**Kick-off: mobile gait rehabilitation exoskeleton**

Rehabilitation clinics want patients to practise walking across a real floor. These patients can neither balance nor move their legs reliably. We will build a mobile, powered gait trainer, about 30 a year, each to order for one clinic and its therapists.

**Patient**
- Up to 100 kg, 1.55 to 1.85 m tall; leg lengths set without tools.
- Taken from a treatment stool 500 mm high and 340 mm wide, and brought to standing within 30 s.
- If the legs give way, the machine holds 1,000 N. It also takes 1,000 N on one foot, or on one forearm.

**Walking**
- 0.1 to 0.5 m/s.
- Hip from 10° extension to 30° flexion, knee from 0 to 60°.
- Over that range, at least 45 N m continuous at each hip and 35 N m at each knee.

**Building**
- Indoor floors, 10 mm sills and 1:12 ramps.
- Doorways 1,000 mm clear; length at most 1.5 m, to turn in corridors.
- At most 170 kg without the patient.

**Power and safety**
- 24 V on board, three hours of training between charges.
- One emergency stop within the patient's reach and one for the helper.
- Moving gaps that a finger can enter follow ISO 13854 (25 mm).
- A patient can be freed and lowered after a stop or a drive failure.

We have a general workshop for machining, sheet metal, welding and assembly. Regular suppliers cover castings, plastics, printing, textiles, coating, electronics and standard drive parts.

**Design reasoning**

## What the patient's body asks for

Body proportions (thigh 0.245, shin 0.246 of height) give thighs of 380 to 453 mm and shins of 381 to 455 mm. I set 355 to 475 and 370 to 460 mm, in 15 mm steps. With ankle and sole, the longest leg is 475 + 460 + 105 + 6 = 1,046 mm. On the stool the hip is about 590 mm high. The hip axis must therefore travel from below 590 to above 1,046 mm.

The three 1,000 N cases size the structure. The foot case is the hardest, because it loads one leg and one arm, off centre.

## Where the machine stands, and how it lifts and drives

| Choice | Option | Verdict |
|---|---|---|
| Support | Free-standing powered legs | No balance, and nothing lifts the patient from the stool |
| | Frame behind the patient | Blocks the stool |
| | **Driven base ahead, open behind** | Rolls up to the stool, arms on either side |
| Lift | Telescopic column of two tubes, arms on top | 500 mm stroke + 250 overlap = 750 closed; on a 76 mm floor its top is at 826, but the beam must sink to 601 |
| | **Parallelogram** | Keeps the arms level on plain bushes |
| Joint drive | Motor and gear on the joint axis | 135 mm motor + about 45 of gear a side: 382 + 360 = 742 mm wide at the hips |
| | **Ball screw along the limb** | 530 mm over the arm covers |

As drawn, the hip axis lies 898 mm behind the drive axle. With the longest leg at 30° hip and 8° knee, the toe is 475 sin 30° + 460 sin 22° + 200 = 610 mm ahead of the hip. The chassis ends 640 mm ahead at the height drawn, but only 537 with the lift at its top, so there the controller lets the longest legs swing less far.

Two outriggers carry castors beside the patient. With their wheels swung forward and the links level, the hip lies 161 mm behind their contact. A hanging patient tips with 161 N m; chassis and batteries, about 80 kg some 0.7 m ahead, hold with about 550.

## Lifting from the stool

Four 400 mm links swing from -29° to 49°, so the hip axis goes from 553 to 1,049 mm. A 9 kN self-locking actuator pushes the upper pair. At the bottom its lever is 106 mm: 9,000 × 0.106 / (0.4 cos 29°) = 2.7 kN at the arms. Patient and about 70 kg of lifted parts need 1.7 kN. The 197 mm stroke takes 20 s at 10 mm/s.

The patient hangs about 628 mm behind the links. At the top the link lines are only 73 mm apart: 628 N m / 0.073 m = 8.6 kN, or 4.3 kN a link, and the lifted parts add about a third. Beside the bush, 17 × 12 mm of steel sees about 28 MPa, and about 60 on the nearer side when all the weight is on one foot. With the links level, the upper pair also bends where the actuator pushes: 1,700 N × 0.22 m / 6,400 mm³ = 58 MPa.

## Moving hips and knees

All four joints use one 200 W servo of 0.64 N m, with a power-off brake. At 90% screw efficiency:

| | Hip | Knee |
|---|---|---|
| Screw | 12 × 3 | 12 × 4 |
| Thrust | 0.64 × 2π / 0.003 × 0.9 = 1,206 N | 905 N |
| Lever in walking | 42 to 51 mm | 46 to 65 mm |
| Torque | 50 to 61 N m (need 45) | 42 to 58 N m (need 35) |
| Speed at 3,000 rpm | about 165°/s | about 175°/s |

At 0.5 m/s and a 0.85 m stride the knee bends 52° in about 0.5 s, peaking near 160°/s.

The hip screw lies between the arm's plates, 55 mm apart, and works the thigh through a rocker and coupler. At the knee, a drive in one line would reach about 300 mm below the joint. The screw tilts by up to 16° as the knee bends, and would swing the motor back into the shin tube. The motor therefore stands beside the screw, with a 1:1 toothed belt.

The controller allows -20 to 76° at the hip and -5 to 100° at the knee. Hard stops follow one degree later. The therapist enters the thigh and shin lengths on the tablet. From them, the knee's angle and the lift's height, the controller limits hip flexion further, so that the foot clears the chassis and the knee cover the arm. Until they are entered, it assumes the longest legs.

## Carrying a patient on one foot

The load acts 105 mm from the centre plane and the knee lies at 222, so its bearings see 117 N m. Two angular-contact bearings, back to back, bear 42 mm apart: 3.3 kN on the inner one and 2.3 kN on the outer.

- Thigh bar, 13 mm thick: 75 N m / 839 mm³ at the cuff screws = 89 MPa, against about 240 yield.
- Foot plate, 10 mm: 78 N m / 2,040 mm³ at the bend = 38 MPa. Near the ankle I estimate about 100, still to be tested.
- Hip bearings, 34 mm apart: the load lies inboard of both, so the inner one takes 4.0 kN against about 5.0 static, the tightest margin.
- Arm plates: if the arm twists freely, the inner one takes 2.46 kN. On 485 mm that is 1,193 N m / 11,025 mm³ = 108 MPa.
- Cross beam, 120 × 40 × 3: 575 N m of torsion gives 22 MPa.

## Catching and holding the body

A padded aluminium brace hangs by four open hooks on headed studs, about 205 N on each front stud and 295 on each rear one. Weight seats the hooks. Two sprung pins keep the brace from lifting, and their switches hold legs and wheels until both are out. Leg loops with 9 kN buckles carry the patient in a collapse, and in sitting and standing.

Under each elbow rest runs a 55 × 12 mm bar. Even at the pad's rear end, 211 mm behind the outer plate's top edge, 1,000 N gives 211 N m / 1,320 mm³ = 160 MPa, without any help from the inner plate.

## Making thirty a year

No piece repays a mould for injection or die casting. Flat parts are laser-cut, and machined mainly at fits, threads and edges that a hand meets.

| Pieces | Material | Process and its demand |
|---|---|---|
| Chassis plates | S235 | Laser, weld; fits finished after welding |
| Links, carriage, beam, outriggers | S355 | Laser, sawn or bent tube, weld; beam ends faced afterwards |
| Arm plates, decks, coupler, knee cheeks | 6061-T6 | Laser, then drilled or reamed in jigs |
| Thigh and shin bars, shin heads, drive housings | 6061-T6 | Milled; main bores in one set-up |
| Foot plates, panels | 5052-H32 | Laser and bend; inside radii at least the sheet's thickness |
| Most shafts and pins | 42CrMo4 | Turned; the larger running seats ground |
| Hip shafts, brace studs | Stainless 303 | Turned |
| Knee levers | S355 | Laser, reamed |
| Nut blocks | Phosphor bronze | Milled; they run directly on steel pins |
| Side shells, arm covers | ABS | Vacuum formed; 3° draft |
| Fenders, knee covers, pods, shin cuffs | PA12 | Powder printed |
| Belts, pads | Webbing, foam | Cut |

Both dowels at each knee and arm root carry torque. Their holes are reamed through the mating pieces, which stay a marked set.

Wheelchair gearmotors, castors, batteries, actuator, servos, screws, bearings, drivers and buckles are bought.

## Power across moving joints

Two 12 V, 33 Ah batteries, low in the chassis, hold 792 Wh. With 70% usable, three hours allow 185 W on average. Seven drivers and a control board share one plate behind the upper door.

Two harnesses pass through the rear wall, hang in loops below the column and run through the cross beam into the arms. Each knee cable is clamped to the thigh and loops into the knee cover.

Each stop has two channels: one drops the contactor, the other the drivers' torque. A held button opens only the leg brakes, and a hexagon key winds the lift.

## Assembly and service

Weld and coat the frames. Fit wheels, outriggers, actuator, links and carriage, then controller and batteries. Build the screw drives on the bench, close each arm round its drive, and slide in the finished leg. Cables, covers and brace follow. Batteries come out at the front, but they are wider than the doors, so the side shells and the front panel must come off first.

## Check against the brief

| Target | Verdict |
|---|---|
| 1.55 to 1.85 m, no tools | Met: plungers and knobs |
| Stool 500 × 340 | Width met: 375 mm between the arms' end washers. Height met up to about 1.65 m tall; missed above, as hip flexion ends at 76° and a 1.85 m patient needs a stool about 560 mm high |
| Standing in 30 s | Met: 20 s for full travel |
| 0.1 to 0.5 m/s | Wheels reach 1.05 m/s. Not shown for the knees: about 160 of 175°/s leaves under a tenth on an assumed stride, so their peak speed must be worked out from measured gait |
| Joint range and torque | Torque by calculation at least 50 and 42 N m in walking; friction in the hip's linkage and motor temperature under the covers to be tested. Range missed for the longest legs: with the lift high they can't swing to 30° with a nearly straight knee |
| 1,000 N cases, 100 kg | Met by calculation; proof load to be tested |
| 1:12 ramp | Torque met: 270 kg needs about 14 N m a wheel with rolling drag, 16 rated; grip to be tested |
| 10 mm sill | Nose castors clear 18 mm. Patient standing: about 20 N m a wheel against 45 peak, to be tested. Patient hanging: missed, as the rear castors would need about 57 |
| 1,000 mm door | Met: 905 mm with castor pedals swung out |
| 1.5 m long | Met: 1,347 mm with the patient standing as drawn, 1,382 with the links level |
| 170 kg | 135 kg by groups, about 154 piece by piece; to be weighed |
| 24 V, three hours | 24 V met; endurance to be tested |
| Two stops | Met: right deck and right body side |
| Finger gaps | 28 mm beside the column. Missed at the bottom of the travel: the column's lower edge sinks to 273 mm, 17 above the outriggers' bolt heads, and the lower links' rear shaft passes 6 mm beside them. Rest of the travel to be tested |
| Freeing the patient | Brake button and hand drive fitted; to be tested |

Weak spots: the arms don't adjust, so the broadest patients don't fit. Deep in sitting the hip gives only about 39 N m, so the loops must take the weight. With a straighter knee or a longer thigh, the controller allows less hip flexion; no sensor checks the lengths entered, so a wrong one goes unnoticed. There are no force sensors; torque is limited by motor current.

## Where long legs, sills, broad hips and finger gaps still defeat it

The model that follows has none of these changes yet. Arms, castors, column and length sensing hold up its release; stool and hip width are questions to the buyer.

- Arms: they must hold the hips at least 610 - 537 = 73 mm further back, plus clearance. That makes the length at least 1,455 mm and the tipping moment 234 N m; links, beam and arm plates need new sums.
- Rear castors: larger wheels, set further back to leave more weight on the drive wheels, and sized for a hanging patient, with the arms moved back, by both the 45 N m and the drive wheels' grip. They raise the outriggers and take door width; whether they still swing clear of the legs and fit the door and the 1.5 m must be drawn first.
- Column: the lift must stop about 10 mm higher, which still reaches the stool, or the column cover must end higher, to leave a finger 25 mm. Neither clears the lower links' rear shaft: where it passes the bolt heads, a guard must keep fingers out.
- Leg lengths: each thigh and shin bar needs a position sensor, so that the controller can compare the length set with the one entered.
- Stool: at 500 mm a 1.85 m patient needs about 85° of hip flexion, which would drive the knee covers into the arms. May patients above 1.65 m start from a stool of up to 560 mm?
- Hip width: which must fit, at up to 100 kg? The arms' end washers leave 375 mm.

design.py (build123d, millimetres) builds the pieces and their assembly, and ends with product, the parts list, where each made piece names the folder of its shop programs. Its other words: bodies: what moves as one, the first standing still; joins: how the copies of a body hold; joints: a tree, each at 0 in the pose drawn; stops: copies that meet at the end of a range; loops: pins that close a linkage; couples: gears, screws, belts and cables; rolls: how it runs on the floor; cables: drawn only; order: each copy with the way it comes from, and how far; show: about six seconds of the product at work; along: threaded on before the wire is fixed; bends: pressed aside as the other moves; carries: the load of its use; yearly: how many are made in a year; spec: the ratings, loads, sizes and flows of such a product; drives: what moves each axis; tools: tool points with their payload; tolerances: datums, sizes and fits that matter, by piece. Part 1 of 5:

FILE: design.py
import functools
import math
from contextlib import contextmanager

from build123d import *

# x points to the patient's left, y to the rear, z up; u is a distance from the centre plane, to either side.

# ---------------------------------------------------------------- chassis
AXLE = (42, 100)
TYRE_D, TYRE_W, RIM_D, TRACK_U = 200, 76, 96, 272
BASE_Z, BASE_T, BASE_REAR = 70, 6, 300
FLOOR = BASE_Z + BASE_T
PLATE_T = 8
UPRIGHT_U = 101
UPRIGHT_OUT = UPRIGHT_U + PLATE_T
WALL_Y, WALL_T, WALL_TOP = 154, 4, 772  # rear wall
WALL_KNEE, WALL_LEAN, WALL_END = 650, 40, 59  # its top and the uprights' lean forward, a finger's room from the rising column
CROSS_TUBE = (280, 185)  # behind the harness and below the lowered carriage
WHEEL_PLATE_U, WHEEL_PLATE_R = 210, 118
HUB_U, KEY_U, MOTOR_AXIS, MOTOR_SOCKET = (236, 284), (246, 274), (167, 28), (90, 76)
GEARBOX_HOLES = [(a, b) for a in (-34, 34) for b in (-8, 52)]
SHELF_Z, SHELF_Y, SHELF_U = 108, (-188, -52), 152
FRONT_CASTOR = (135, -122)
BUMPER_W, BUMPER_H, BUMPER_WALL, BUMPER_R, BUMPER_Z = 20, 30, 2, 70, 77
BUMPER_Y, BUMPER_FRONT, BUMPER_TURN, BUMPER_SIDE = -245, 280, 70, 100
RIGGER_W, RIGGER_H, RIGGER_WALL, RIGGER_R = 30, 40, 3, 90
RIGGER_Y, RIGGER_Z, RIGGER_U, RIGGER_L, RIGGER_FLARE = 270, 202, 307, 465, 4.5
FLANGE_T, RIGGER_BOLTS = 10, [(a, b) for a in (-13, 13) for b in (-46, 46)]
TOE_H, TOE_SLOPE = 35, 30
CASTOR_REACH, CASTOR_H, CASTOR_TRAIL, PAD = 115, 132, 35, (70, 116, 20)
CASTOR_CLEAR = 18  # the front castors only stop a tip: on a 10 mm sill or a 1:12 ramp the drive wheels keep their grip
CASTORS, CASTOR_W = {"front": (63, 22, SHELF_Z - CASTOR_CLEAR), "rear": (100, CASTOR_TRAIL, CASTOR_H)}, 26  # wheel, trail, height
CASTOR_SWING = {-1: -32, 1: 0}
FENDER = [(207, 121), (234, 121), (277, 114), (308, 97)]
FENDER_WALL, FENDER_Z, FENDER_SCREWS = 3, 55, (-28, 28)
BATTERY = (195, 130, 164)  # 12 V 33 Ah
BATTERY_POLES, POLE_H = [(-70, -42), (70, -42)], 8
BATTERIES = [(-115, SHELF_Z + BASE_T), (20, FLOOR)]
TRAY, CLAMP_U, FRONT_CLAMP = (196, 131, 22), 119, 22
RIB_H = 30

# ---------------------------------------------------------------- body covers
SHEET_T = 2
PANEL = [(-230, FLOOR + 1), (-201, 377, 19), (-160, 396, 17), (-4, 774, 19), (WALL_END, 774)]
PANEL_U = 110
PANEL_SCREWS = [(0, 30), (0, 280), (2, 36), (2, 202), (2, 368), (3, 45)]  # straight, distance along it
DOOR_W, DOOR_GAP, LOCK_DROP = 140, 0.6, 20
DOORS = {"Lower door": (0, 40, 224), "Upper door": (2, 52, 308)}  # straight, start, length
TAB = (24, 20)
SHELL_U, SHELL_SIDE, SHELL_WALL, SHELL_EDGE, SHELL_DRAFT, SHELL_Z = 92, 130, 2.95, 20, 3, 78  # the wall is what forming leaves of a 4 mm sheet
SHELL_REAR = [(186, 774, 23), (243, 360, 200), (245, -40, 30)]
SHELL_TRIM, DISC_D, DISC_OFF = (105, 116), 63, 12  # from this y on the rim is cut back to this u, 28 from the column: ISO 13854 asks 25 for a finger
BULGE_U = (124, 226)
BULGE = [[(207, 20), (208, 200), (203, 305), (182, 359), (128, 381), (20, 390), (-77, 372), (-140, 330), (-175, 275), (-187, 220), (-195, 130), (-203, 20)],
         [(201, 20), (201, 170), (192, 235), (163, 289), (105, 328), (20, 342), (-38, 328), (-77, 296), (-99, 255), (-108, 205), (-113, 130), (-117, 20)]]
ARCH = [(270, 216), (200, 216, 200), (-35, 243, 160), (-104, 226, 70), (-147, 160, 70), (-154, 50), (270, 50)]
SIDE_STOP, SIDE_STOP_D, CUP_DEPTH = (-12, 620), 46, 6  # the mushroom stands 11 proud, and 6 when it is latched
SIDE_STOP_SCREWS = [(a, b) for a in (-11, 11) for b in (-30, 30)]
CHARGE_SOCKET, BRAKE_RELEASE = (70, 620), (40, 690)
PANEL_HOLE, PANEL_KEY = 22.5, (3.2, 13)  # IEC 60947-5-1 operators, and their keyway

# ---------------------------------------------------------------- lift
LINK_L, LINK_W, LINK_T, LINK_U, LINK_ANGLE = 400, 40, 12, 66.5, 24
LINK_RANGE = (-29, 49)  # the hip axis goes from 553 above the floor, as on a chair, to 1,049; the longest leg is 1,046
PIVOTS = [(-60, 440), (-46, 568)]
BUSH_FLANGE, LIFT_FLOAT = 1.5, 0.5  # the flange of an ISO 3547 bush 20 x 23, and the play beside it
LIFT_SHAFT_D, LIFT_BUSH_D, CIRCLIP = 20, 23, (19, 1.3)  # the groove of a DIN 471 ring 20
CIRCLIP_U, SPACER_U = LINK_U + LINK_T + LIFT_FLOAT, LINK_U + LINK_T + BUSH_FLANGE + LIFT_FLOAT
LINK_SLOT, SLOT_Z = (LINK_U - 4, LINK_U + LINK_T + 4), 250  # the links stay 25 or more from its ends, as ISO 13854 asks for a finger
PUSH_AT, PUSH_PIN, PUSH_TUBE, TORQUE_TUBE, LIFT_WALL = 180, (155, -29), 30, 35, 3  # along the upper links, from their front shaft
RAM_CLIP = (9, 1.15)  # the groove of a DIN 6799 clip 9
RAM_FOOT, RAM_PIN_D, RAM_EYE_W, RAM_CLOSED, RAM_SOCKET = (129, 96), 12, 22, 375, (0, 42, 167)
HAND_DRIVE, HAND_DRIVE_D = (30, 48), 16  # a hexagon key, put through the rear wall, winds the lift without power
CARRIAGE_T = 10
CARRIAGE_U = LINK_U - BUSH_FLANGE - LIFT_FLOAT - CARRIAGE_T
CONTROL_Y, CONTROL_Z, CONTROL_W, CONTROL_T, CONTROL_BAR_H = 44, (304, 770), 122, 3, 16
CONTROL_POSTS, CONTROL_SCREWS = ([(x, z) for x in (-48, 48)] for z in (350, WALL_TOP - CONTROL_BAR_H / 2))
UNITS = ["right hip", "left hip", "right knee", "left knee", "right wheel", "left wheel", "contactor", "lift"]
SLOTS = {name: (-30 + 60 * (k % 2), (590, 538, 486, 398)[k // 2]) for k, name in enumerate(UNITS)}
UNIT_HOLES, UNIT_SOCKET, DRIVER_H, CONTACTOR_H = [(-23, -17), (23, 17)], (13, 7), 22, 36
BLOCKS = {"Distribution block": (318, 100, 22), "Main fuse": (362, 56, 24), "Branch fuses": (440, 30, 24)}  # z, screw span, height
BOARD_AT, BOARD, BOARD_CORNER, BOARD_T, BOARD_HOLES, BOARD_POST = (0, 680), (110, 100), 3, 1.6, (100, 90), 8
BOARD_PLUGS = {"supply": (47, -16), "key": (47, 14), "side stop": (-47, 14), "contactor": (-47, -16), "deck stop": (-34, -42), "joystick": (-16, -42), "bus": (0, -32), "lamp": (16, -42), "remote": (34, -42), "charging": (47, -1), "brace": (47, 28)}
HARNESS, HARNESS_D, BEAM_WAY, BEAM_WAY_D = (38, 440), 28, (24, 922), 40
WALL_WAY, WALL_WAY_D = (420, 436), 32  # an oblong hole, by its centres: the harness passes it on its way down
WALL_CLAMP, CARRIAGE_CLAMP, HARNESS_RISE = 388, (263, 672), 18  # the harness hangs between two clamps
LOOP, LOOP_R, EDGE_TRIM = (218, 280), 35, (120, 8, 2)  # the centre of its loop; the trim's length, grip and wall

# ---------------------------------------------------------------- column, beam and arms
DECK_Z, DECK_T = 1038, 6
COLUMN_U, COLUMN_Y, COLUMN_LEAN, COLUMN_Z, COLUMN_REAR, COLUMN_KNEE = 88, 305, 10, 640, 343, 705
COLUMN_FOOT, COLUMN_NOTCH = 298, 812
COLUMN_BEND, COLUMN_FLAP, COLUMN_BACK_TOP, COLUMN_BACK_SCREWS = 672, 85, 876, (700, 840)
COLUMN_SCREWS = [(296, 858), (268, 753), (331, 753), (324, 713)]
BEAM_Y, BEAM_Z, BEAM_W, BEAM_H, BEAM_WALL, BEAM_END_T = 365, 958, 40, 120, 3, 10  # the end plates are faced to this after welding
BEAM_COVER_Z, BEAM_COVER_END, BEAM_COVER_TURN, BEAM_SCREWS = 873, (236, 342), 165, [(131, 910), (131, 1006)]
ARM_U, ARM_T, ARM_GAP, ARM_FRONT = 191, 6, 55, 345
ARM_IN, ARM_MID, ARM_OUT = ARM_U + ARM_T, ARM_U + ARM_T + ARM_GAP / 2, ARM_U + ARM_T + ARM_GAP
ARM_FACE, COVER_GAP = ARM_OUT + ARM_T, 4  # the cover stands off the outer plate
ARM = [(ARM_FRONT, 872), (402, 872, 14), (455, 936, 16), (607, 936, 40), (664, 908, 60), (850, 802, 80), (1030, 782, 30), (1058, 858, 70), (1004, 952, 70), (836, DECK_Z + 7)]
ARM_WALL, ARM_EDGE, ARM_DRAFT = 2.75, 6, 3  # the wall is what forming leaves of a 4 mm sheet
COVER_FACE = ARM_FACE + COVER_GAP + ARM_WALL
ARM_SCREWS = [(416, 1000), (414, 941), (658, 995), (655, 935), (843, 986), (952, 956)]
ARM_END, ARM_END_U, ARM_END_SCREWS = ((237, 264), (874, DECK_Z - 1)), 245, range(888, 1015, 42)
ROOT_W, ROOT_Z = 35, 880
PLATE_BOLTS, BLOCK_BOLTS = ([(365, z) for z in pair] for pair in ((891, 1024), (911, 1000)))  # the second pair holds the arm while its outer plate is off
ROOT_BOLTS = PLATE_BOLTS + BLOCK_BOLTS
ROOT_DOWELS = [(353, 901), (353, 982)]
ROOT_WAY, ROOT_WAY_D, ROOT_NOTCH = (365, 940), 28, (34, 29)
TOP_BAR_T, TOP_BAR_END, TOP_BAR_SCREWS, DECK_SCREWS = 12, 1010, (420, 550, 680, 815), (450, 655, 745)
REST_BAR_SCREWS, REST_SCREWS, BAR_NOTCH = (905, 995), (865, 980), (DECK_Z - TOP_BAR_T - 6, ARM_OUT + 1)  # the top bar runs on under the elbow rest, through a notch in the cover
DECK_WAY, DECK_WAY_D = (207, 638), 14
TOP_PLATE_SCREWS = (-14, 14)
PLUG_AT, LEAD_U = (165, 282, 985), 182
POD = [(172, 392, 10), (268, 392, 20), (300, 452, 25), (300, 560, 25), (268, 690, 60), (268, 762, 6), (172, 762, 6)]
ELBOW = [(ARM_U, 764, 6), (268, 764, 6), (303, 835, 50), (303, 1045, 35), (ARM_U, 1045, 35)]
POD_H, POD_WALL, ELBOW_H = 32, 3, 25
POD_SCREWS = [(181, 470), (181, 735), (288, 455), (277, 610)]
GRIP_AT, GRIP_D, GRIP_L, GRIP_LEAN = (195, 576), 28, 146, 7
DECK_STOP, JOYSTICK_AT, LAMP_AT = (266, 486), (278, 538), (240, 562)  # ahead of the grip and outside it, clear of hand and forearm
JOYSTICK_H = 50
HANDLE_U, HANDLE_Y, HANDLE_SPAN, HANDLE_D, HANDLE_Z, BRACKET_T = 100, 410, 120, 22, 21, 20
STALK_U, STALK_Z, STALK_L, STALK_ANGLES = 120, 1112, 152, (36, 44)
TABLET, TABLET_TILT, TABLET_RISE, HOLDER_SLOT = (195, 135, 9), 36, 30, (18, 48, 4)

# ---------------------------------------------------------------- waist brace
BRACE_GAP, BRACE_T, BRACE_R, BRACE_Y, BRACE_Z = 3.5, 5, 48, (840, 1085), (922, 1026)
BRACE_U = ARM_U - BRACE_GAP
BRACE_IN = BRACE_U - BRACE_T
BRACE_SIDE_Z, BRACE_STEP = 957, (112, 130)  # its sides end above the hips, which have the whole 382 between the arms
HOOK_Z, HOOK_FLARE, LUG_NECK, LUG_HEAD = 978, (6, 10), (16, BRACE_GAP + BRACE_T + 1), (26, 3, 1.5)  # the head's diameter, cone and rim
LUGS, BRACE_PIN, BRACE_PIN_L, EAR = [(868, HOOK_Z), (990, HOOK_Z)], (1026, HOOK_Z), 10, 17
WAIST_PAD, SIDE_PAD = (184, 25), (190, 32, 6)
WAIST_BELT_W, BELT_Z, BELT_SLOT, BELT_U, BELT_FRONT, BELT_R, BELT_TAIL = 50, 974, (96, 104), 168, 815, 60, 200
RISER_SLOT, WEB_PLAY = (WAIST_BELT_W + 2, 5), 0.6
LEG_LOOP, LEG_LOOP_R, LEG_LOOP_AT, LEG_LOOP_TILT = (165, 170), (45, 60), (177, 850), 20  # set to a thigh of 570; its front and rear corners; the u and z of its outer side

# ---------------------------------------------------------------- screw drives
SERVO_D, SERVO_L, SERVO_SHAFT, SERVO_PILOT = 52, 135, (8, 26), 25
SERVO_HOLES = [(a, b) for a in (-21.5, 21.5) for b in (-21.5, 21.5)]
SERVO_SOCKET = (-32, 0, -88)
SCREW_D, LEAD, SCREW_L, SCREW_END = 12, {"Hip": 3, "Knee": 4}, {"Hip": 127, "Knee": 153}, 50
THRUST = (10, 30, 14)  # bearing 3200
THRUST_NIP = 0.3  # its outer ring stands proud of the housing, so that the cap clamps it
NUT_D, NUT_L, NUT_NOSE = 24, 20, (20, 10)
CAP, CAP_HOLES = (36, 38, 5), [(a, b) for a in (-13.5, 13.5) for b in (-14.5, 14.5)]
PIN_D, PIN_L, PIN_SHOULDER = 8, 6, 0.7
PIN_SHANK, PIN_FLANGE, FLANGE_SCREW_R, LEVER_SHANK = 14, (36, 3.5), 12.5, 12
COUPLING_SCREWS = (4, 26)
HIP_HOUSING, HIP_HOUSING_W = (-68, 10), ARM_GAP - 2
HIP_TRUNNION, ROCKER_AT, ROCKER_ARM, ROCKER_BEND, ROCKER_W = (596, 993), (820, 955), 55, 10, 20
ROCKER_SHAFT_D, ROCKER_FORK, ROCKER_WEB, SPIGOT = 16, 10.6, 17, (12, ARM_T - 0.2)
END_WASHER = (22, 3.5)
COUPLER_L, COUPLER_T, COUPLER_WAIST, CRANK_R, CRANK_ANGLE = 120, 10, 13, 50, 15
ROD_D, ROD_L, ROD_EYE, ROD_FLAT, ROD_BORE = 25, 140, 11, 38, 13
KNEE_HOUSING = (-10, -2, 22)
KNEE_TRUNNION, LEVER_R, LEVER_ANGLE, LEVER_T = (-40, -96), 65, -48, 6
PULLEY_D, PULLEY_L, PULLEY_SET, BELT_SPAN, BELT_W = 27.5, 17, 3, 62.5, 9  # HTD 5M, 18 teeth
BELT_TAKE_UP, SHAFT_FLAT = 2, (3.5, 18)
NUT_BLOCK = (28, 38, 14)

# ---------------------------------------------------------------- legs
HIP, THIGH_L, SHIN_L = (940, 910), 370, 400
HIP_RANGE, KNEE_RANGE, ANKLE_RANGE = (-20, 76), (-5, 100), (-20, 20)
OVERRUN = 1  # from the end of the controller's range to a hard stop
POSE = {-1: (0, 0, 8), 1: (35, 66, 12)}  # hip, knee and ankle, right and left
JOINT_BEARING, KNEE_BEARING, JOURNAL_D = (20, 42, 12), (20, 47, 14), 20.01  # bearings 6004 and 7204, on k5
CHEEK_T, FORK, CHEEK_L, CHEEK_BACK = 15, 22, 248, 42
BAR_W, BAR_PLAY, GUIDE_T, GUIDE = 40, 0.2, 15, (160, 267)  # the length bar slides between the cheeks and two guides
BAR_U, BAR_T, BAR_L, BAR_NECK, BAR_FILLET, HOLE_STEP = 173.5, 13, 293, (84, 102), 4, 15
THIGH_SETTINGS, SHIN_SETTINGS = range(355, 476, HOLE_STEP), range(370, 461, HOLE_STEP)
THIGH_PLUNGER, THIGH_KEEPER, KNOB_RISE = 255, 205, 2.5 * HOLE_STEP  # the knob's tip bears between two index holes
INDEX_D, INDEX_L, KEEPER_SLOT = 8, 8, 6.5
GUIDE_Y, THIGH_DOWELS, THIGH_SCREWS = (-GUIDE_T / 2, BAR_W + GUIDE_T / 2), (168, 240), (181, 229)
HIP_SENSOR, KNEE_SENSOR, SENSOR_SPAN = (29, -76), (36, -95), 16  # radius and angle; the knee sensor's nuts stay clear of the thigh bar at full bend
KNEE_MID, KNEE_W, HEAD_W, HEAD_R, HEAD_BORE = 222, 40, 38, 30, 41
HEAD_GROOVE = (12, 2.5)  # width and depth, in both flanks: the ball screw passes the head with room at the extension stop
BORE_CLIP = (49.5, 1.85)  # the groove of a DIN 472 ring 47
HEAD_LIP = HEAD_W / 2 - KNEE_BEARING[2]
KNEE_IN, KNEE_OUT = KNEE_MID - KNEE_W / 2, KNEE_MID + KNEE_W / 2
KNEE_FLANGE_D, KNEE_BOLTS, KNEE_SQUARE = 50, [(a, b) for a in (-12.5, 12.5) for b in (-12.5, 12.5)], 14
SQUARE_PLAY = 0.08  # across the flats of the knee shaft's square, so that the two lever pins find their line
KNEE_NIP = 1  # the square's shoulder and the shaft's end stand back from the outer lever's faces, so that the end screw always clamps the bearings
KNEE_DOWELS, LEVER_HUB, LEVER_EYE, FINGER = [(-18, 0), (18, 0)], 25, 11, (15, 28)
SHIN_TUBE, SHIN_TUBE_Z, TANG_SCREWS, TANG_DOWELS = (30, 40, 2), (-70, -298), (-96, -122), (-81, -136)
SHIN_LOCK, LOCK_FLANGE, SHIN_BOLTS, SHIN_PLUNGER = (-300, -238), 5, (-256, -280), -287.5
SHIN_BOLT_HOLES = (6, 6.2)  # the upper shoulder screw locates in a reamed hole, the lower has room for the scatter of their distance
SHOULDER_RELIEF = 8  # countersinks in the cuff bracket: the screws' shoulders never seat, so their heads clamp it to the lock
SHIN_BAR, SHIN_BAR_L = (25.4, 35.4), 222
KNEE_COVER = [(-192, 105, 18), (-192, -148, 18), (-66, -162, 30), (72, -58, 40), (78, -8, 50), (34, 58, 50), (-84, 105, 50)]
KNEE_COVER_U, KNEE_COVER_WALL, KNEE_COVER_EDGE, KNEE_BOSS_D = (190, 255), 2.5, 12, 98
KNEE_COVER_SCREWS, KNEE_SEAM = [(-172, 64), (-64, -147)], (212, 1, 0.6)  # the seam's u, width and depth
BACK_POSTS = [(8, -109), (-14, -82), (0, -56)]
VENT, VENT_Y, VENTS = (56, 4), -148, [z + 10 * k for z in (-130, -10) for k in range(6)]
KNEE_SOCKET, SOCKET_TURN = (35, -58), -53
SOCKET, SOCKET_HOLES = (24, 24, 20), [(-7, -6), (7, -6)]
CABLE_CLAMP, CABLE_CLAMP_RISE, CABLE_CLAMP_TURN = (12, -235), 22, -25  # holds the knee cable off the thigh, outside the arm's cover
ANKLE_PIN_D, ANKLE_BUSH, ANKLE_EYE = 20, (23, 15), 21
ANKLE_FLANGE, ANKLE_PILOT, ANKLE_BOLTS = (46, 11), (14, 6), [(a, b) for a in (-11.5, 11.5) for b in (-11.5, 11.5)]
ANKLE_IN, ANKLE_OUT = KNEE_MID - SHIN_BAR[1] / 2, KNEE_MID + SHIN_BAR[1] / 2
STRUT_TOP, STRUT_FOOT, ANKLE_STOP, ANKLE_STOP_D = (-42, 53), (-42, -35), (48, 35), 12  # the stop by radius and angle
FOOT_T, FOOT_R, FOOT_DROP, FOOT_Y, FOOT_IN, FOOT_OUT, SOLE_T = 10, 15, 105, (-200, 70), 50, 188, 6
FOOT_EDGE, SIDE_FRONT = FOOT_OUT - FOOT_T - FOOT_R - 3, -58
STRAP_T, STRAP_W, STRAP_R, STRAP_GAP = 2, 50, 40, 0.1
STRAP_U, FOOT_STRAPS = (FOOT_IN + FOOT_EDGE) / 2, [(-86, 110), (-139, 80)]  # place along the foot, height of the arch
SOLES = {"Sole": (FOOT_STRAPS[0][0] + STRAP_W / 2 + 2, FOOT_Y[1]), "Toe sole": (FOOT_Y[0], FOOT_STRAPS[1][0] - STRAP_W / 2 - 2)}
CUFF_WALL, CUFF_PAD = 4, 6
THIGH_ARC, SHIN_ARC = (-135, 135), (195, 150)  # the shells' start and angle: less than half round, so that a thicker limb still lies in them
LAPS, BUCKLE_ANGLE = {"Thigh": 75, "Shin": 55}, 200  # degrees
THIGH_CUFF_R, THIGH_CUFF_T, THIGH_CUFF_H, THIGH_STRAP_W = 74, 6, 80, 38
THIGH_CUFF = (BAR_U - THIGH_CUFF_T - THIGH_CUFF_R, 68)  # from the knee
THIGH_CUFF_SCREWS = [(y, z) for y in (7, 23) for z in (40, 76)]
CUFF_TAB, CUFF_SLOT, STRAP_RISE, STRAP_BACK, STRAP_SEAM = 57, (44, 49), 12, 6, 45  # the strap is sewn round the tab's end
SHIN_CUFF, SHIN_CUFF_R, SHIN_CUFF_H = (106, 16, -245), 60, 120
BANDS = {"Thigh pad": (THIGH_CUFF_R, THIGH_ARC[1] + 4, THIGH_CUFF_H + 6), "Shin pad": (SHIN_CUFF_R, SHIN_ARC[1], SHIN_CUFF_H),
         "Shin strap": (SHIN_CUFF_R, 360 - SHIN_ARC[1] + 2 * LAPS["Shin"], SHIN_CUFF_H - 20)}  # shell radius, angle, height
RINGS = {"Lift spacer": (LIFT_SHAFT_D + 0.2, 30, UPRIGHT_U - SPACER_U), "Rocker spacer": (ROCKER_SHAFT_D + 0.1, 20, (ARM_GAP - ROCKER_W) / 2 - 0.2),
         "Knee collar": (KNEE_BEARING[0] + 0.1, 26, KNEE_W / 2 - KNEE_BEARING[2])}  # bore, outside, length
CUFF_RODS, CUFF_ROD_L, CUFF_BRACKET_T = [(-60, -227), (-60, -265)], 160, 15

# ---------------------------------------------------------------- fasteners
PITCH = {3: 0.5, 4: 0.7, 5: 0.8, 6: 1, 8: 1.25, 10: 1.5, 12: 1.75}
CLEAR = {3: 3.4, 4: 4.5, 5: 5.5, 6: 6.6, 8: 9, 10: 11, 12: 13}
CORE = {3: 2.5, 4: 3.3, 5: 4.2, 6: 5, 8: 6.8, 10: 8.5, 12: 10.2}
CLINCH = {3: (4.2, 6.3, 1.5), 4: (5.4, 7.9, 2)}  # a clinch nut's hole, body and height
LOCK_WASHERS = {6: (6.5, 13.5, 2.5), 10: (10.7, 16.6, 2)}
LEAD_IN, SHAFT_PLAY, TIGHT = 0.5, 0.04, 0.03  # holes that take a pressed pin or ring are finished TIGHT under
SIDES = {-1: "right", 1: "left"}
X, Y, Z = Vector(1, 0, 0), Vector(0, 1, 0), Vector(0, 0, 1)
LOW = (Align.CENTER, Align.CENTER, Align.MIN)


# ---------------------------------------------------------------- outlines and holes
def polar(r, angle, centre=(0, 0)):
    return centre[0] + r * math.cos(math.radians(angle)), centre[1] + r * math.sin(math.radians(angle))


def swung(p, angle):
    return *polar(math.hypot(*p[:2]), heading((0, 0), p) + angle), *p[2:]


def heading(a, b):
    return math.degrees(math.atan2(b[1] - a[1], b[0] - a[0]))


def turn_at(a, b, c):
    return (heading(b, c) - heading(a, b) + 180) % 360 - 180


def outline(points):
    """A face through corners (x, y) or (x, y, radius)."""
    if sum(a[0] * b[1] - a[1] * b[0] for a, b in zip(points, points[1:] + points[:1])) < 0:
        points = points[::-1]
    corners = []
    for a, b, c in zip(points[-1:] + points[:-1], points, points[1:] + points[:1]):
        reach = (b[2] if len(b) > 2 else 0) * math.tan(math.radians(abs(turn_at(a, b, c))) / 2)
        corners.append((polar(reach, heading(b, a), b), polar(1, heading(a, b)), polar(reach, heading(b, c), b)))
    return closed_face(corners)


def closed_face(corners):
    """Joins arcs (start, tangent, end) by straight lines."""
    edges = []
    for (start, tangent, end), (following, _, _) in zip(corners, corners[1:] + corners[:1]):
        if math.dist(start, end) > 1e-6:
            edges.append(Edge.make_tangent_arc(start, tangent, end))
        if math.dist(end, following) > 1e-6:
            edges.append(Edge.make_line(end, following))
    return Face(Wire(edges))


def lobes(circles):
    """A face round circles (x, y, radius), listed anticlockwise; a negative radius is a hollow."""
    ends = []
    for a, b in zip(circles, circles[1:] + circles[:1]):
        out = heading(a, b) - math.degrees(math.acos((a[2] - b[2]) / math.dist(a[:2], b[:2])))
        ends.append((polar(a[2], out, a), polar(b[2], out, b)))
    return closed_face([(p[1], polar(1, heading(*p)), q[0]) for p, q in zip(ends, ends[1:] + ends[:1])])


def shifted(points, by, closed=False):
    """The line through points, moved to its left; corner radii stay concentric."""
    out = []
    for k, b in enumerate(points):
        a, c = points[k - 1], points[(k + 1) % len(points)]
        if not closed and k in (0, len(points) - 1):
            out.append(polar(by, (heading(a, b) if k else heading(b, c)) + 90, b))
            continue
        turn = turn_at(a, b, c)
        radius = [b[2] - math.copysign(1, turn) * by] if len(b) > 2 else []
        out.append((*polar(by / math.cos(math.radians(turn / 2)), heading(a, b) + 90 + turn / 2, b), *radius))
    return out


def strip(points, t):
    """The section of a bent sheet that lies to the left of the line through points."""
    return outline(list(points) + shifted(points, t)[::-1])


def toward(at, way, across=None):
    return Plane(at, x_dir=across, z_dir=way).location


def prism(face, z0, z1, plane=Plane.XY, mode=Mode.ADD):
    extrude(plane.offset(z0) * face, z1 - z0, dir=plane.z_dir, mode=mode)


def rod(at, way, d, length, mode=Mode.ADD):
    add(Solid.make_cylinder(d / 2, length, Plane(at, z_dir=way)), mode=mode)


def block(x, y, z, mode=Mode.ADD):
    add(Solid.make_box(x[1] - x[0], y[1] - y[0], z[1] - z[0], Plane((x[0], y[0], z[0]))), mode=mode)


def spun(points, mode=Mode.ADD):
    """Revolves corners (radius, z) about Z."""
    revolve(Plane.XZ * outline(points), Axis.Z, mode=mode)


def holes(points, d):
    """Holes right through, along Z."""
    add([Solid.make_cylinder(d / 2, 2400, Plane((p[0], p[1], -1200))) for p in points], mode=Mode.SUBTRACT)


def lead_in(at, way, d):
    add(Solid.make_cone(d / 2 + LEAD_IN, d / 2, LEAD_IN, Plane(at, z_dir=way)), mode=Mode.SUBTRACT)


def seat(at, way, d, depth):
    """A blind fit, with a lead-in."""
    rod(at, way, d, depth, Mode.SUBTRACT)
    lead_in(at, way, d)


def reamed(points, d, z0, z1):
    """Fits right through, along Z, with a lead-in at each face."""
    holes(points, d)
    for p in points:
        lead_in((*p, z0), Z, d)
        lead_in((*p, z1), -Z, d)


def tapped(at, way, d, depth):
    """A blind thread, with its core drilled three pitches deeper."""
    rod(at, way, d, depth, Mode.SUBTRACT)
    rod(at, way, CORE[d], depth + 3 * PITCH[d], Mode.SUBTRACT)


def sunk(at, way, d):
    """The countersink for an ISO 10642 head."""
    add(Solid.make_cone(1.12 * d, CLEAR[d] / 2, 1.12 * d - CLEAR[d] / 2, Plane(at, z_dir=way)), mode=Mode.SUBTRACT)


def handed(part, s, plane=Plane.XY):
    return part if s > 0 else mirror(part, plane)


def on_panel(straight, along, out=0):
    """A point on the front panel's face, (y, z), and the angle of the face's normal there."""
    way = heading(PANEL[straight], PANEL[straight + 1])
    return polar(out, way + 90, polar(along, way, PANEL[straight])), way + 90


def column_y(z):
    return COLUMN_Y - (DECK_Z - z) * math.tan(math.radians(COLUMN_LEAN))


def hip_stop(angle, y, r):
    """Where a point of the thigh lies at a hip angle."""
    dy, dz = swung((y, -r), -angle)
    return HIP[0] + dy, HIP[1] + dz


def flange_holes(at=(0, 0)):
    return [polar(FLANGE_SCREW_R, 90 + 120 * k, at) for k in range(3)]


def slot(a, b, width):
    return lobes([(*a, width / 2), (*b, width / 2)])


WALL = [(WALL_Y, FLOOR), (WALL_Y, WALL_KNEE, WALL_T), (WALL_END, WALL_KNEE + (WALL_Y - WALL_END) / math.tan(math.radians(WALL_LEAN)))]
REAR_PIVOTS = [polar(LINK_L, LINK_ANGLE, p) for p in PIVOTS]
RAM_HEAD = polar(PUSH_PIN[1], LINK_ANGLE + 90, polar(PUSH_PIN[0], LINK_ANGLE, PIVOTS[1]))
CRANK = polar(CRANK_R, CRANK_ANGLE - 90)
ROCKER_TOP = polar(ROCKER_ARM, 180 + ROCKER_BEND)
HIP_STOPS = [hip_stop(HIP_RANGE[0] - OVERRUN, CHEEK_BACK + ROCKER_SHAFT_D / 2, 60), hip_stop(HIP_RANGE[1] + OVERRUN, -GUIDE_T - ROCKER_SHAFT_D / 2, 180)]  # the cheeks meet a shaft at each


# ================================================================ covers
def bulge_sections(wall):
    """The wheel bulge's outlines at its root and at its face, a wall further in."""
    out = []
    for level in (0, 1):
        row = []
        for k, p in enumerate(BULGE[level]):
            inward = heading(BULGE[level][max(k - 1, 0)], BULGE[level][min(k + 1, len(BULGE[level]) - 1)]) + 90
            run = Vector(*BULGE[1][k]) - Vector(*BULGE[0][k])
            slope = run.dot(Vector(*polar(1, inward))) / (BULGE_U[1] - BULGE_U[0])
            q = Vector(*polar(wall * math.hypot(1, slope), inward, p)) - run * (level * wall / (BULGE_U[1] - BULGE_U[0]))
            row.append(Vector(q.X, q.Y, BULGE_U[level] - level * wall))
        arch = Edge.make_spline(row, parameters=list(range(len(row))))
        out.append(Face(Wire([arch, Edge.make_line(row[-1], row[0])])))
    return out


def shell_rim():
    front = shifted([polar(-116, heading(*PANEL[:2]), PANEL[0])] + PANEL[1:], SHELL_WALL + (PANEL_U - SHELL_U) * math.tan(math.radians(SHELL_DRAFT)))
    return [(*front[0], 30)] + front[1:-1] + [(SHELL_REAR[0][0], front[-1][1], SHELL_REAR[0][2])] + SHELL_REAR[1:]


def shell_trim():
    """The line of the disc that cuts the rim back, from the top round to the wheel arch."""
    corner, waist, foot = shell_rim()[-3:]
    return [p[:2] for p in shifted([(SHELL_TRIM[0], corner[1]), corner, waist, (foot[0], ARCH[0][1] - 10)], DISC_OFF)]


@functools.cache
def shell_form(wall, below=0):
    """The side shell as a solid, a wall inside its outer face and reaching below its rim; x, y, z are the robot's y, z, u."""
    lean, rim = math.tan(math.radians(SHELL_DRAFT)), shell_rim()
    levels = (SHELL_U - below, SHELL_SIDE - wall)
    with BuildPart() as bulge:
        loft(bulge_sections(wall), ruled=True)
        fillet(bulge.faces().sort_by(Axis.Z)[-1].edges().sort_by(SortBy.LENGTH)[-1], 22 - wall)
    with BuildPart() as form:
        extrude(Plane.XY.offset(levels[0]) * outline(shifted(rim, below * lean - wall, closed=True)), levels[1] - levels[0], dir=Z, taper=SHELL_DRAFT)
        fillet(form.faces().sort_by(Axis.Z)[-1].edges(), SHELL_EDGE - wall)
        add(bulge.part)
        side = form.faces().filter_by(GeomType.PLANE).filter_by_position(Axis.Z, levels[1] - 0.01, levels[1] + 0.01)[0]
        fillet(side.inner_wires()[0].edges().sort_by(SortBy.LENGTH)[-1], 8 + wall)
    return form.part


def make_side_shell(s):
    with BuildPart() as shell:
        add(shell_form(0))
        block((-300, 300), (-200, SHELL_Z), (0, 300), Mode.SUBTRACT)
        add(shell_form(SHELL_WALL, 10), mode=Mode.SUBTRACT)
        prism(outline(ARCH), 0, 300, mode=Mode.SUBTRACT)
        for a, b in zip(shell_trim(), shell_trim()[1:]):
            prism(slot(a, b, DISC_D), 0, SHELL_TRIM[1], mode=Mode.SUBTRACT)
        for straight, along in PANEL_SCREWS:
            at, normal = on_panel(straight, along, 6)
            rod((*at, UPRIGHT_U + PLATE_T / 2), polar(-1, normal), CLEAR[4], 8, Mode.SUBTRACT)
        if s < 0:
            holes([SIDE_STOP], SIDE_STOP_D)
            holes([(SIDE_STOP[0] + y, SIDE_STOP[1] + z) for y, z in SIDE_STOP_SCREWS], CLEAR[3])
        else:
            holes([SIDE_STOP, CHARGE_SOCKET, BRAKE_RELEASE], PANEL_HOLE)  # main switch, charging socket and brake release
    return handed(shell.part, s)


def make_front_panel():
    """Lies as in the robot."""
    with BuildPart() as panel:
        prism(strip(PANEL, -SHEET_T), -PANEL_U, PANEL_U, Plane.YZ)
        for straight, start, length in DOORS.values():
            at, normal = on_panel(straight, start + length / 2)
            with BuildSketch(Plane((0, *at), x_dir=X, z_dir=(0, *polar(1, normal)))):
                RectangleRounded(DOOR_W, length, 4)
            extrude(amount=SHEET_T + 1, both=True, mode=Mode.SUBTRACT)
        for straight, along in PANEL_SCREWS:
            at, normal = on_panel(straight, along, 1)
            for s in SIDES:
                rod((s * (UPRIGHT_U + PLATE_T / 2), *at), (0, *polar(-1, normal)), CLEAR[4], 4, Mode.SUBTRACT)
    return panel.part


def make_door(name):
    length = DOORS[name][2]
    with BuildPart() as door:
        with BuildSketch():
            RectangleRounded(DOOR_W - 2 * DOOR_GAP, length - 2 * DOOR_GAP, 3.5)
            with Locations((0, length / 2 - LOCK_DROP)):
                Circle(9.6, mode=Mode.SUBTRACT)
        extrude(amount=SHEET_T)
    return door.part


def make_door_tab():
    with BuildPart() as tab:
        with BuildSketch():
            RectangleRounded(*TAB, 2)
        extrude(amount=SHEET_T)
    return tab.part


def make_stop_cup():
    """Sinks the side stop button's collar into the shell; z = 0 is the shell's inner face."""
    with BuildPart() as cup:
        with BuildSketch():
            RectangleRounded(*(2 * a + 12 for a in SIDE_STOP_SCREWS[-1]), 6)
        extrude(amount=-9)
        rod((0, 0, 0), -Z, SIDE_STOP_D + 6, 9)
        rod((0, 0, 0), -Z, SIDE_STOP_D, CUP_DEPTH - 3, Mode.SUBTRACT)
        rod((0, 0, -CUP_DEPTH), -Z, 40, 9, Mode.SUBTRACT)  # room for the nut
        holes([(0, 0)], PANEL_HOLE)
        holes(SIDE_STOP_SCREWS, 2.3)
    return cup.part


def make_fender():
    """About the axle, Z outward and Y up."""
    (u0, r0), (u1, _), (u2, r2), (u3, r3) = FENDER
    with BuildPart() as fender:
        with BuildSketch(Plane.XZ):
            with BuildLine():
                for r in (0, FENDER_WALL):
                    Line((r0 - r, u0), (r0 - r, u1))
                    Spline((r0 - r, u1), (r2 - r, u2), (r3 - 1.4 * r, u3), tangents=((0, 1), (-0.75, 0.66)))
                Line((r0, u0), (r0 - FENDER_WALL, u0))
                Line((r3, u3), (r3 - 1.4 * FENDER_WALL, u3))
            make_face()
        revolve(axis=Axis.Z)
        block((-200, 200), (-200, FENDER_Z - AXLE[1]), (0, 400), Mode.SUBTRACT)
        for angle in FENDER_SCREWS:
            rod((0, 0, WHEEL_PLATE_U + PLATE_T / 2), polar(1, 90 + angle), CLEAR[4], 130, Mode.SUBTRACT)
    return fender.part


COLUMN_L = round((DECK_Z - COLUMN_Z) / math.cos(math.radians(COLUMN_LEAN)))


def on_column(y, z):
    """A point's place on the column cover: up its face from the top edge, and back from its face."""
    d = Vector(y - COLUMN_Y, z - DECK_Z).rotate(Axis.Z, COLUMN_LEAN)
    return d.Y, d.X


def column_flange():
    """The cover's side, as (along, back)."""
    return [(0, 0), (-COLUMN_L, 0), (-COLUMN_L, on_column(COLUMN_FOOT, COLUMN_Z)[1], 3), (*on_column(COLUMN_REAR, COLUMN_KNEE), 10), (0, (COLUMN_REAR - COLUMN_Y) / math.cos(math.radians(COLUMN_LEAN)), 2)]


def make_column_cover():
    """Its face lies on z = 0, X up the column from the top edge; the sides stand up."""
    notch = on_column(column_y(COLUMN_NOTCH), COLUMN_NOTCH)[0]
    with BuildPart() as cover:
        prism(strip([(-COLUMN_U, 130), (-COLUMN_U, 0, 2 * SHEET_T), (COLUMN_U, 0, 2 * SHEET_T), (COLUMN_U, 130)], SHEET_T), -COLUMN_L, 0, Plane.YZ)
        prism(outline(column_flange()), -100, 100, Plane.XZ, Mode.INTERSECT)
        for s in SIDES:  # the upper links pass here
            block((-COLUMN_L, notch), sorted((s * (LINK_U - 3), s * 100)), (-1, 7), Mode.SUBTRACT)
        for y, z in COLUMN_SCREWS:
            along, back = on_column(y, z)
            rod((along, -100, back), Y, CLEAR[4], 200, Mode.SUBTRACT)
    return cover.part


CARRIAGE_FOOT = (REAR_PIVOTS[0][0] + 21, REAR_PIVOTS[0][1] - 21)
COLUMN_BACK = [(COLUMN_REAR, COLUMN_BACK_TOP), (COLUMN_REAR, COLUMN_BEND, 2 * SHEET_T), polar(COLUMN_FLAP, heading((COLUMN_REAR, COLUMN_BEND), CARRIAGE_FOOT), (COLUMN_REAR, COLUMN_BEND))]


def make_column_back():
    """. Its two flanges reach round the links and carry the column cover; lies as in the robot."""
    u, top, low = COLUMN_U - SHEET_T, COLUMN_BACK_TOP, COLUMN_SCREWS[1][1] - 12
    with BuildPart() as back:
        prism(strip([(u, 200), (u, COLUMN_REAR, 2 * SHEET_T), (-u, COLUMN_REAR, 2 * SHEET_T), (-u, 200)], SHEET_T), COLUMN_KNEE, top)
        prism(outline([(COLUMN_REAR + 1, COLUMN_KNEE), (COLUMN_REAR + 1, top), (column_y(top) + 5, top, 5), (column_y(low) + 5, low, 8), (COLUMN_FOOT + 10, COLUMN_KNEE, 8)]), -100, 100, Plane.YZ, Mode.INTERSECT)
        prism(strip(COLUMN_BACK, -SHEET_T), -LINK_U + 1, LINK_U - 1, Plane.YZ)
        for at in COLUMN_SCREWS:
            rod((-100, *at), X, CLINCH[4][0], 200, Mode.SUBTRACT)
        for s in SIDES:
            for z in COLUMN_BACK_SCREWS:
                rod((s * (CARRIAGE_U + CARRIAGE_T / 2), COLUMN_REAR + 1, z), -Y, CLEAR[4], 4, Mode.SUBTRACT)
    return back.part


def beam_cover_plan(z, wall):
    front = column_y(z)
    return outline(shifted([(COLUMN_U + 0.5 - 2 * wall, front), (BEAM_COVER_TURN, front, 70), (BEAM_COVER_END[0], BEAM_COVER_END[1] - 16, 20), (BEAM_COVER_END[0], BEAM_COVER_END[1] + 20 + wall), (COLUMN_U + 0.5 - 2 * wall, BEAM_COVER_END[1] + 20 + wall)], wall, closed=True))


def make_beam_cover(s):
    """Lies as in the robot."""
    wall, beam = 2.5, BEAM_Y - BEAM_W / 2
    with BuildPart() as cover:
        loft([Plane.XY.offset(z) * beam_cover_plan(z, 0) for z in (BEAM_COVER_Z, DECK_Z - 0.3)], ruled=True)
        loft([Plane.XY.offset(z) * beam_cover_plan(z, wall) for z in (BEAM_COVER_Z + wall, DECK_Z + 2)], ruled=True, mode=Mode.SUBTRACT)
        block((0, 300), (BEAM_COVER_END[1] + 2, 400), (800, 1100), Mode.SUBTRACT)
        for u, z in BEAM_SCREWS:
            rod((u, beam, z), -Y, 13, beam - column_y(z) - 1.3)
            rod((u, beam, z), -Y, CLEAR[3], 100, Mode.SUBTRACT)
            rod((u, beam - 5, z), -Y, 7, 100, Mode.SUBTRACT)
    return handed(cover.part, s, Plane.YZ)


COVER_RIM = ARM_IN + 0.3


@functools.cache
def arm_form(wall, below=0):
    """The arm cover as a solid, a wall inside its outer face, running out past its top and front edges; x, y, z are the robot's y, z, u."""
    face = COVER_FACE - wall
    depth = face - COVER_RIM + below
    rise = polar(50, heading(*ARM[-2:]), ARM[-1])
    edge = [(ARM_FRONT - 30, ARM[0][1], 15)] + ARM[1:-1] + [(*rise, 30), (ARM_FRONT - 30, rise[1], 15)]
    with BuildPart() as form:
        extrude(Plane.XY.offset(face - depth) * outline(shifted(edge, wall - (depth - ARM_EDGE + wall) * math.tan(math.radians(ARM_DRAFT)), closed=True)), depth, dir=Z, taper=ARM_DRAFT)
        fillet(form.faces().sort_by(Axis.Z)[-1].edges(), ARM_EDGE - wall)
    return form.part


def thigh_slot():
    """Where the arm cover's underside is cut away for the thigh."""
    a, b, c, d = shifted(ARM[3:8], ARM_EDGE + 0.5)[1:]
    return [(a[0] - 12, a[1] - 22), (*a[:2], 8), b, c, (*polar(30, heading(c, d), c), 8), (c[0] + 45, c[1] + 20), (c[0] + 45, 750), (840, 770)]


def make_arm_cover(s):
    with BuildPart() as cover:
        add(arm_form(0))
        add(arm_form(ARM_WALL, 10), mode=Mode.SUBTRACT)
        block((ARM_FRONT + 0.5, 1100), (700, DECK_Z - 0.5), (0, 300), Mode.INTERSECT)
        prism(outline(thigh_slot()), 0, 300, mode=Mode.SUBTRACT)
        block((ARM[-1][0] - 10, TOP_BAR_END), (BAR_NOTCH[0], DECK_Z), (0, BAR_NOTCH[1]), Mode.SUBTRACT)
        holes(ARM_SCREWS, CLEAR[4])
    return handed(cover.part, s)


def make_arm_end():
    """Closes the arm's front beside the beam cover; x, y are the robot's u, z."""
    (u0, u1), (z0, z1) = ARM_END
    with BuildPart() as plate:
        prism(outline([(u0, z0, 2), (u1, z0, 5), (u1, z1, 2), (u0, z1, 2)]), 0, SHEET_T)
        holes([(ARM_END_U, z) for z in ARM_END_SCREWS], CLEAR[3])
    return plate.part


def make_knee_cover(s):
    """About the knee, x, y, z are the shin's y, z, u."""
    (u0, u1), wall = KNEE_COVER_U, KNEE_COVER_WALL
    with BuildPart() as room:
        prism(outline(shifted(KNEE_COVER, wall, closed=True)), u0 - 1, u1 - wall)
        fillet(room.faces().sort_by(Axis.Z)[-1].edges(), KNEE_COVER_EDGE - wall)
    with BuildPart() as cover:
        prism(outline(KNEE_COVER), u0, u1)
        fillet(cover.faces().sort_by(Axis.Z)[-1].edges(), KNEE_COVER_EDGE)
        spun([(0, u1 - 1), (KNEE_BOSS_D / 2 + 1, u1 - 1), (KNEE_BOSS_D / 2 - 3, u1 + 3, 2), (0, u1 + 3)])
        add(room.part, mode=Mode.SUBTRACT)
        rod((0, 0, u1 - wall), Z, KNEE_BOSS_D - 12, 3, Mode.SUBTRACT)
        block((-18, 17), (-200, -80), (u0 - 1, KNEE_OUT + LEVER_T + 4), Mode.SUBTRACT)  # the shin leaves here
        prism(slot((0, u0 - 2), (0, u0 + SOCKET[2] / 2), 11), 0, 40, Plane(KNEE_SOCKET, x_dir=polar(1, SOCKET_TURN + 90), z_dir=polar(1, SOCKET_TURN)), Mode.SUBTRACT)  # the cable enters here
        prism(outline(shifted(KNEE_COVER, -1, closed=True)) - outline(shifted(KNEE_COVER, KNEE_SEAM[2], closed=True)), KNEE_SEAM[0], sum(KNEE_SEAM[:2]), mode=Mode.SUBTRACT)
        for at in KNEE_COVER_SCREWS:
            rod((*at, u0), Z, 10, u1 - u0 - 1.5)
            rod((*at, u0), Z, CLEAR[3], 100, Mode.SUBTRACT)
            rod((*at, u0 + 8), Z, 6.5, 100, Mode.SUBTRACT)
    return handed(cover.part, s)


def make_pod(s):
    """The control pod on an arm's deck; z = 0 is the deck plate's top."""
    with BuildPart() as pod:
        prism(outline(POD), 0, POD_H)
        fillet(pod.faces().sort_by(Axis.Z)[-1].edges(), 4)
        prism(outline(shifted(POD, POD_WALL, closed=True)), 0, POD_H - POD_WALL, mode=Mode.SUBTRACT)
        for at in POD_SCREWS:
            rod((*at, 0), Z, 10, POD_H - 1)
            rod((*at, 0), Z, 2.8, 14, Mode.SUBTRACT)
        rod((*GRIP_AT, 0), (0, *polar(1, 90 + GRIP_LEAN)), GRIP_D + 1, GRIP_L, Mode.SUBTRACT)
        holes([DECK_STOP, JOYSTICK_AT] if s < 0 else [LAMP_AT], PANEL_HOLE)
        if s > 0:
            block((LEAD_U - 4, LEAD_U + 4), (385, 400), (0, 7), Mode.SUBTRACT)  # the accessory lead leaves here
        else:
            (u, y), (width, reach) = JOYSTICK_AT, PANEL_KEY
            block((u - width / 2, u + width / 2), (y, y + reach), (0, POD_H), Mode.SUBTRACT)  # keeps the joystick from turning
    return handed(pod.part, s, Plane.YZ)


def make_elbow_pad():
    with BuildPart() as pad:
        prism(outline(ELBOW), 0, ELBOW_H)
    return pad.part


def make_handle():
    half, r = (HANDLE_SPAN - BRACKET_T) / 2, HANDLE_D / 2
    with BuildPart() as handle:
        spun([(0, -half), (r - 0.5, -half), (r, 0.5 - half), (r, half - 0.5), (r - 0.5, half), (0, half)])
        for s in SIDES:
            tapped((0, 0, s * half), -s * Z, 6, 15)
    return handle.part

def make_handle_bracket():
    """The handle lies toward -X; z = 0 is the top plate."""
    with BuildPart() as bracket:
        prism(lobes([(-13, 2, 2), (13, 2, 2), (0, HANDLE_Z + 8, 14)]), -BRACKET_T / 2, BRACKET_T / 2, Plane.YZ)
        rod((BRACKET_T / 2, 0, HANDLE_Z), -X, CLEAR[6], BRACKET_T, Mode.SUBTRACT)
        sunk((BRACKET_T / 2, 0, HANDLE_Z), -X, 6)
        tapped((0, 0, 0), Z, 5, 12)
    return bracket.part


# ================================================================ chassis; upright plates are drawn with x, y = the robot's y, z
def make_base_plate():
    edge = WHEEL_PLATE_U + PLATE_T
    half = [(BUMPER_FRONT / 2 + 6, BUMPER_Y + BUMPER_W / 2, 20), (186, -205, 30), (edge - 14, -155, 20), (edge - 14, AXLE[0] - 112, 3), (edge, AXLE[0] - 112, 3), (edge, AXLE[0] + 112, 3), (edge - 14, AXLE[0] + 112, 3), (edge - 14, 185, 20), (UPRIGHT_OUT + 12, 235, 20), (UPRIGHT_OUT + 12, BASE_REAR, 6)]
    with BuildPart() as plate:
        prism(outline(half + [(-p[0], *p[1:]) for p in half[::-1]]), 0, BASE_T)
        holes([(s * FRONT_CASTOR[0], FRONT_CASTOR[1]) for s in SIDES], 118)  # the castors swivel here
        prism(outline([(-70, 175, 15), (70, 175, 15), (70, 270, 15), (-70, 270, 15)]), 0, BASE_T, mode=Mode.SUBTRACT)
        holes([(s * CLAMP_U, BATTERIES[1][0]) for s in SIDES], 6)
    return plate.part


def make_upright():
    """. Its front edge carries the front panel and the shells."""
    face, tail, knee = shifted(PANEL, -SHEET_T), RIGGER_Z + 58, shifted(WALL, -WALL_T - 8)[1]
    edge = face[:-1] + [(knee[0] - (WALL_TOP - knee[1]) * math.tan(math.radians(WALL_LEAN)), WALL_TOP, 6), knee, (knee[0], 290, 60), (216, 208, 10), (247, 208, 4), (247, tail, 8), (BASE_REAR - 3, tail, 8), (BASE_REAR - 3, FLOOR)]
    edge += [(SHELF_Y[1] + 2, FLOOR), (SHELF_Y[1] + 2, SHELF_Z + BASE_T), (SHELF_Y[0] - 2, SHELF_Z + BASE_T), (SHELF_Y[0] - 2, FLOOR)]
    windows = [[(-178, 150), (118, 150), (118, 345), (-165, 345)], [(-35, 385), (118, 385), (118, 535), (-35, 535)], [(-32, 612), (-6, 594), (136, 594), (136, 652), (64, 738), (22, 738), (-34, 638)]]
    with BuildPart() as plate:
        prism(outline([(edge[0][0], FLOOR)] + edge[1:]), 0, PLATE_T)
        for window in windows:
            prism(outline([(*p, 14) for p in window]), 0, PLATE_T, mode=Mode.SUBTRACT)
        reamed(PIVOTS, LIFT_SHAFT_D, 0, PLATE_T)
        holes([(RIGGER_Y + a, RIGGER_Z + b) for a, b in RIGGER_BOLTS], CLEAR[10])
        for straight, along in PANEL_SCREWS:
            at, normal = on_panel(straight, along)
            tapped((*at, PLATE_T / 2), polar(-1, normal), 4, SHEET_T + 9)
    return plate.part


def make_rear_wall():
    """. Lies as in the robot; the links' slots are open at the top."""
    with BuildPart() as wall:
        prism(strip(WALL, -WALL_T), -UPRIGHT_U, UPRIGHT_U, Plane.YZ)
        for s in SIDES:
            u0, u1 = (s * u for u in LINK_SLOT)
            prism(outline([(u0, SLOT_Z, 5), (u1, SLOT_Z, 5), (u1, WALL_TOP), (u0, WALL_TOP)]), -200, 0, Plane.XZ, Mode.SUBTRACT)
            prism(slot(*[(s * HARNESS[0], z) for z in WALL_WAY], WALL_WAY_D), -200, 0, Plane.XZ, Mode.SUBTRACT)
            rod((s * HARNESS[0], WALL_Y, WALL_CLAMP), Y, 6, WALL_T, Mode.SUBTRACT)
        for x, z in CONTROL_POSTS:
            rod((x, WALL_Y, z), Y, CLEAR[5], WALL_T, Mode.SUBTRACT)
        rod((HAND_DRIVE[0], WALL_Y, RAM_FOOT[1] + HAND_DRIVE[1]), Y, HAND_DRIVE_D, WALL_T, Mode.SUBTRACT)
    return wall.part


def make_control_bar():
    """. Joins the uprights' tops and carries the control plate; lies as in the robot."""
    with BuildPart() as bar:
        block((-UPRIGHT_U, UPRIGHT_U), (CONTROL_Y + CONTROL_T, WALL_END), (WALL_TOP - CONTROL_BAR_H, WALL_TOP))
        for x, z in CONTROL_SCREWS:
            rod((x, CONTROL_Y, z), Y, 5, 30, Mode.SUBTRACT)
    return bar.part


def make_wheel_plate():
    """About the axle."""
    with BuildPart() as plate:
        rod((0, 0, 0), Z, 2 * WHEEL_PLATE_R, PLATE_T)
        block((-200, 200), (-200, FLOOR - AXLE[1]), (0, PLATE_T), Mode.SUBTRACT)
        prism(lobes([(0, 0, 16), (0, 150, 16)]), 0, PLATE_T, mode=Mode.SUBTRACT)  # the gearmotor drops in here
        holes(GEARBOX_HOLES, CLEAR[8])
        for angle in FENDER_SCREWS:
            tapped((*polar(WHEEL_PLATE_R, 90 + angle), PLATE_T / 2), polar(-1, 90 + angle), 4, 9)
    return plate.part


def make_shelf():
    """Carries the front castors and the front battery."""
    half = [(112, SHELF_Y[0], 5), (SHELF_U, -150, 15), (SHELF_U, -95, 15), (112, SHELF_Y[1], 5)]
    with BuildPart() as shelf:
        prism(outline(half + [(-p[0], *p[1:]) for p in half[::-1]]), 0, BASE_T)
        holes([(s * FRONT_CASTOR[0], FRONT_CASTOR[1]) for s in SIDES], CLEAR[12])
        holes([(s * CLAMP_U, BATTERIES[0][0] + FRONT_CLAMP) for s in SIDES], 6)
    return shelf.part


LUG_HALF = WALL_Y - RAM_FOOT[0]


def make_ram_lug():
    """. Bridges from the cross rib to the rear wall."""
    foot = FLOOR - RAM_FOOT[1]
    with BuildPart() as lug:
        prism(outline([(-LUG_HALF, foot), (LUG_HALF, foot), (LUG_HALF, 15), (-12, 15, 12), (-LUG_HALF, foot + RIB_H)]), 0, PLATE_T)
        reamed([(0, 0)], RAM_PIN_D, 0, PLATE_T)
    return lug.part


def make_cross_rib():
    """. Leads the actuator's thrust to the uprights; x is the robot's x, y its z."""
    with BuildPart() as rib:
        block((-UPRIGHT_U, UPRIGHT_U), (FLOOR, FLOOR + RIB_H), (0, PLATE_T))
    return rib.part


def tube_section(w, h, wall):
    with BuildSketch() as section:
        RectangleRounded(w, h, 1.5 * wall)
        RectangleRounded(w - 2 * wall, h - 2 * wall, 0.5 * wall, mode=Mode.SUBTRACT)
    return section.face()


def make_cross_tube():
    """Joins the outriggers through the chassis."""
    with BuildPart() as tube:
        prism(tube_section(RIGGER_W, RIGGER_W, RIGGER_WALL), -UPRIGHT_U, UPRIGHT_U)
    return tube.part


def bumper_end():
    """Where the bumper's left end lies, from the middle of its front."""
    return polar(BUMPER_SIDE, BUMPER_TURN, polar(BUMPER_R, BUMPER_TURN - 90, (BUMPER_FRONT / 2, BUMPER_R)))


def make_bumper():
    x, y = bumper_end()
    corner = x - y / math.tan(math.radians(BUMPER_TURN))
    with BuildPart() as bumper:
        with BuildLine() as path:
            FilletPolyline((-x, y), (-corner, 0), (corner, 0), (x, y), radius=BUMPER_R)
        sweep(Plane((x, y), x_dir=polar(1, BUMPER_TURN - 90), z_dir=polar(1, BUMPER_TURN)) * tube_section(BUMPER_W, BUMPER_H, BUMPER_WALL), path.wire())
    return bumper.part


def make_outrigger():
    """Starts along X at its flange and turns to Y, flaring out a little."""
    corner = (RIGGER_U - UPRIGHT_OUT - FLANGE_T, 0)
    with BuildPart() as tube:
        with BuildLine() as path:
            FilletPolyline((0, 0), corner, polar(RIGGER_L, 90 - RIGGER_FLARE, corner), radius=RIGGER_R)
        sweep(Plane.YZ * tube_section(RIGGER_W, RIGGER_H, RIGGER_WALL), path.wire())
    return tube.part


def make_outrigger_flange():
    with BuildPart() as flange:
        with BuildSketch():
            RectangleRounded(48, 116, 8)
        extrude(amount=FLANGE_T)
        holes(RIGGER_BOLTS, 10)
        holes([(0, 0)], 12)  # vents the tube
    return flange.part


TOE_L = (RIGGER_Z - CASTOR_H - PAD[2]) / math.sin(math.radians(TOE_SLOPE))


def make_toe():
    """The outrigger's sloping end, along X; mitred upright at the tube and level at the pad."""
    with BuildPart() as toe:
        prism(tube_section(RIGGER_W, TOE_H, RIGGER_WALL), -60, TOE_L + 60, Plane.YZ)
        split(bisect_by=Plane((0, 0, 0), z_dir=(math.cos(math.radians(TOE_SLOPE)), 0, math.sin(math.radians(TOE_SLOPE)))))
        split(bisect_by=Plane((TOE_L, 0, 0), z_dir=(-math.sin(math.radians(TOE_SLOPE)), 0, math.cos(math.radians(TOE_SLOPE)))))
    return toe.part
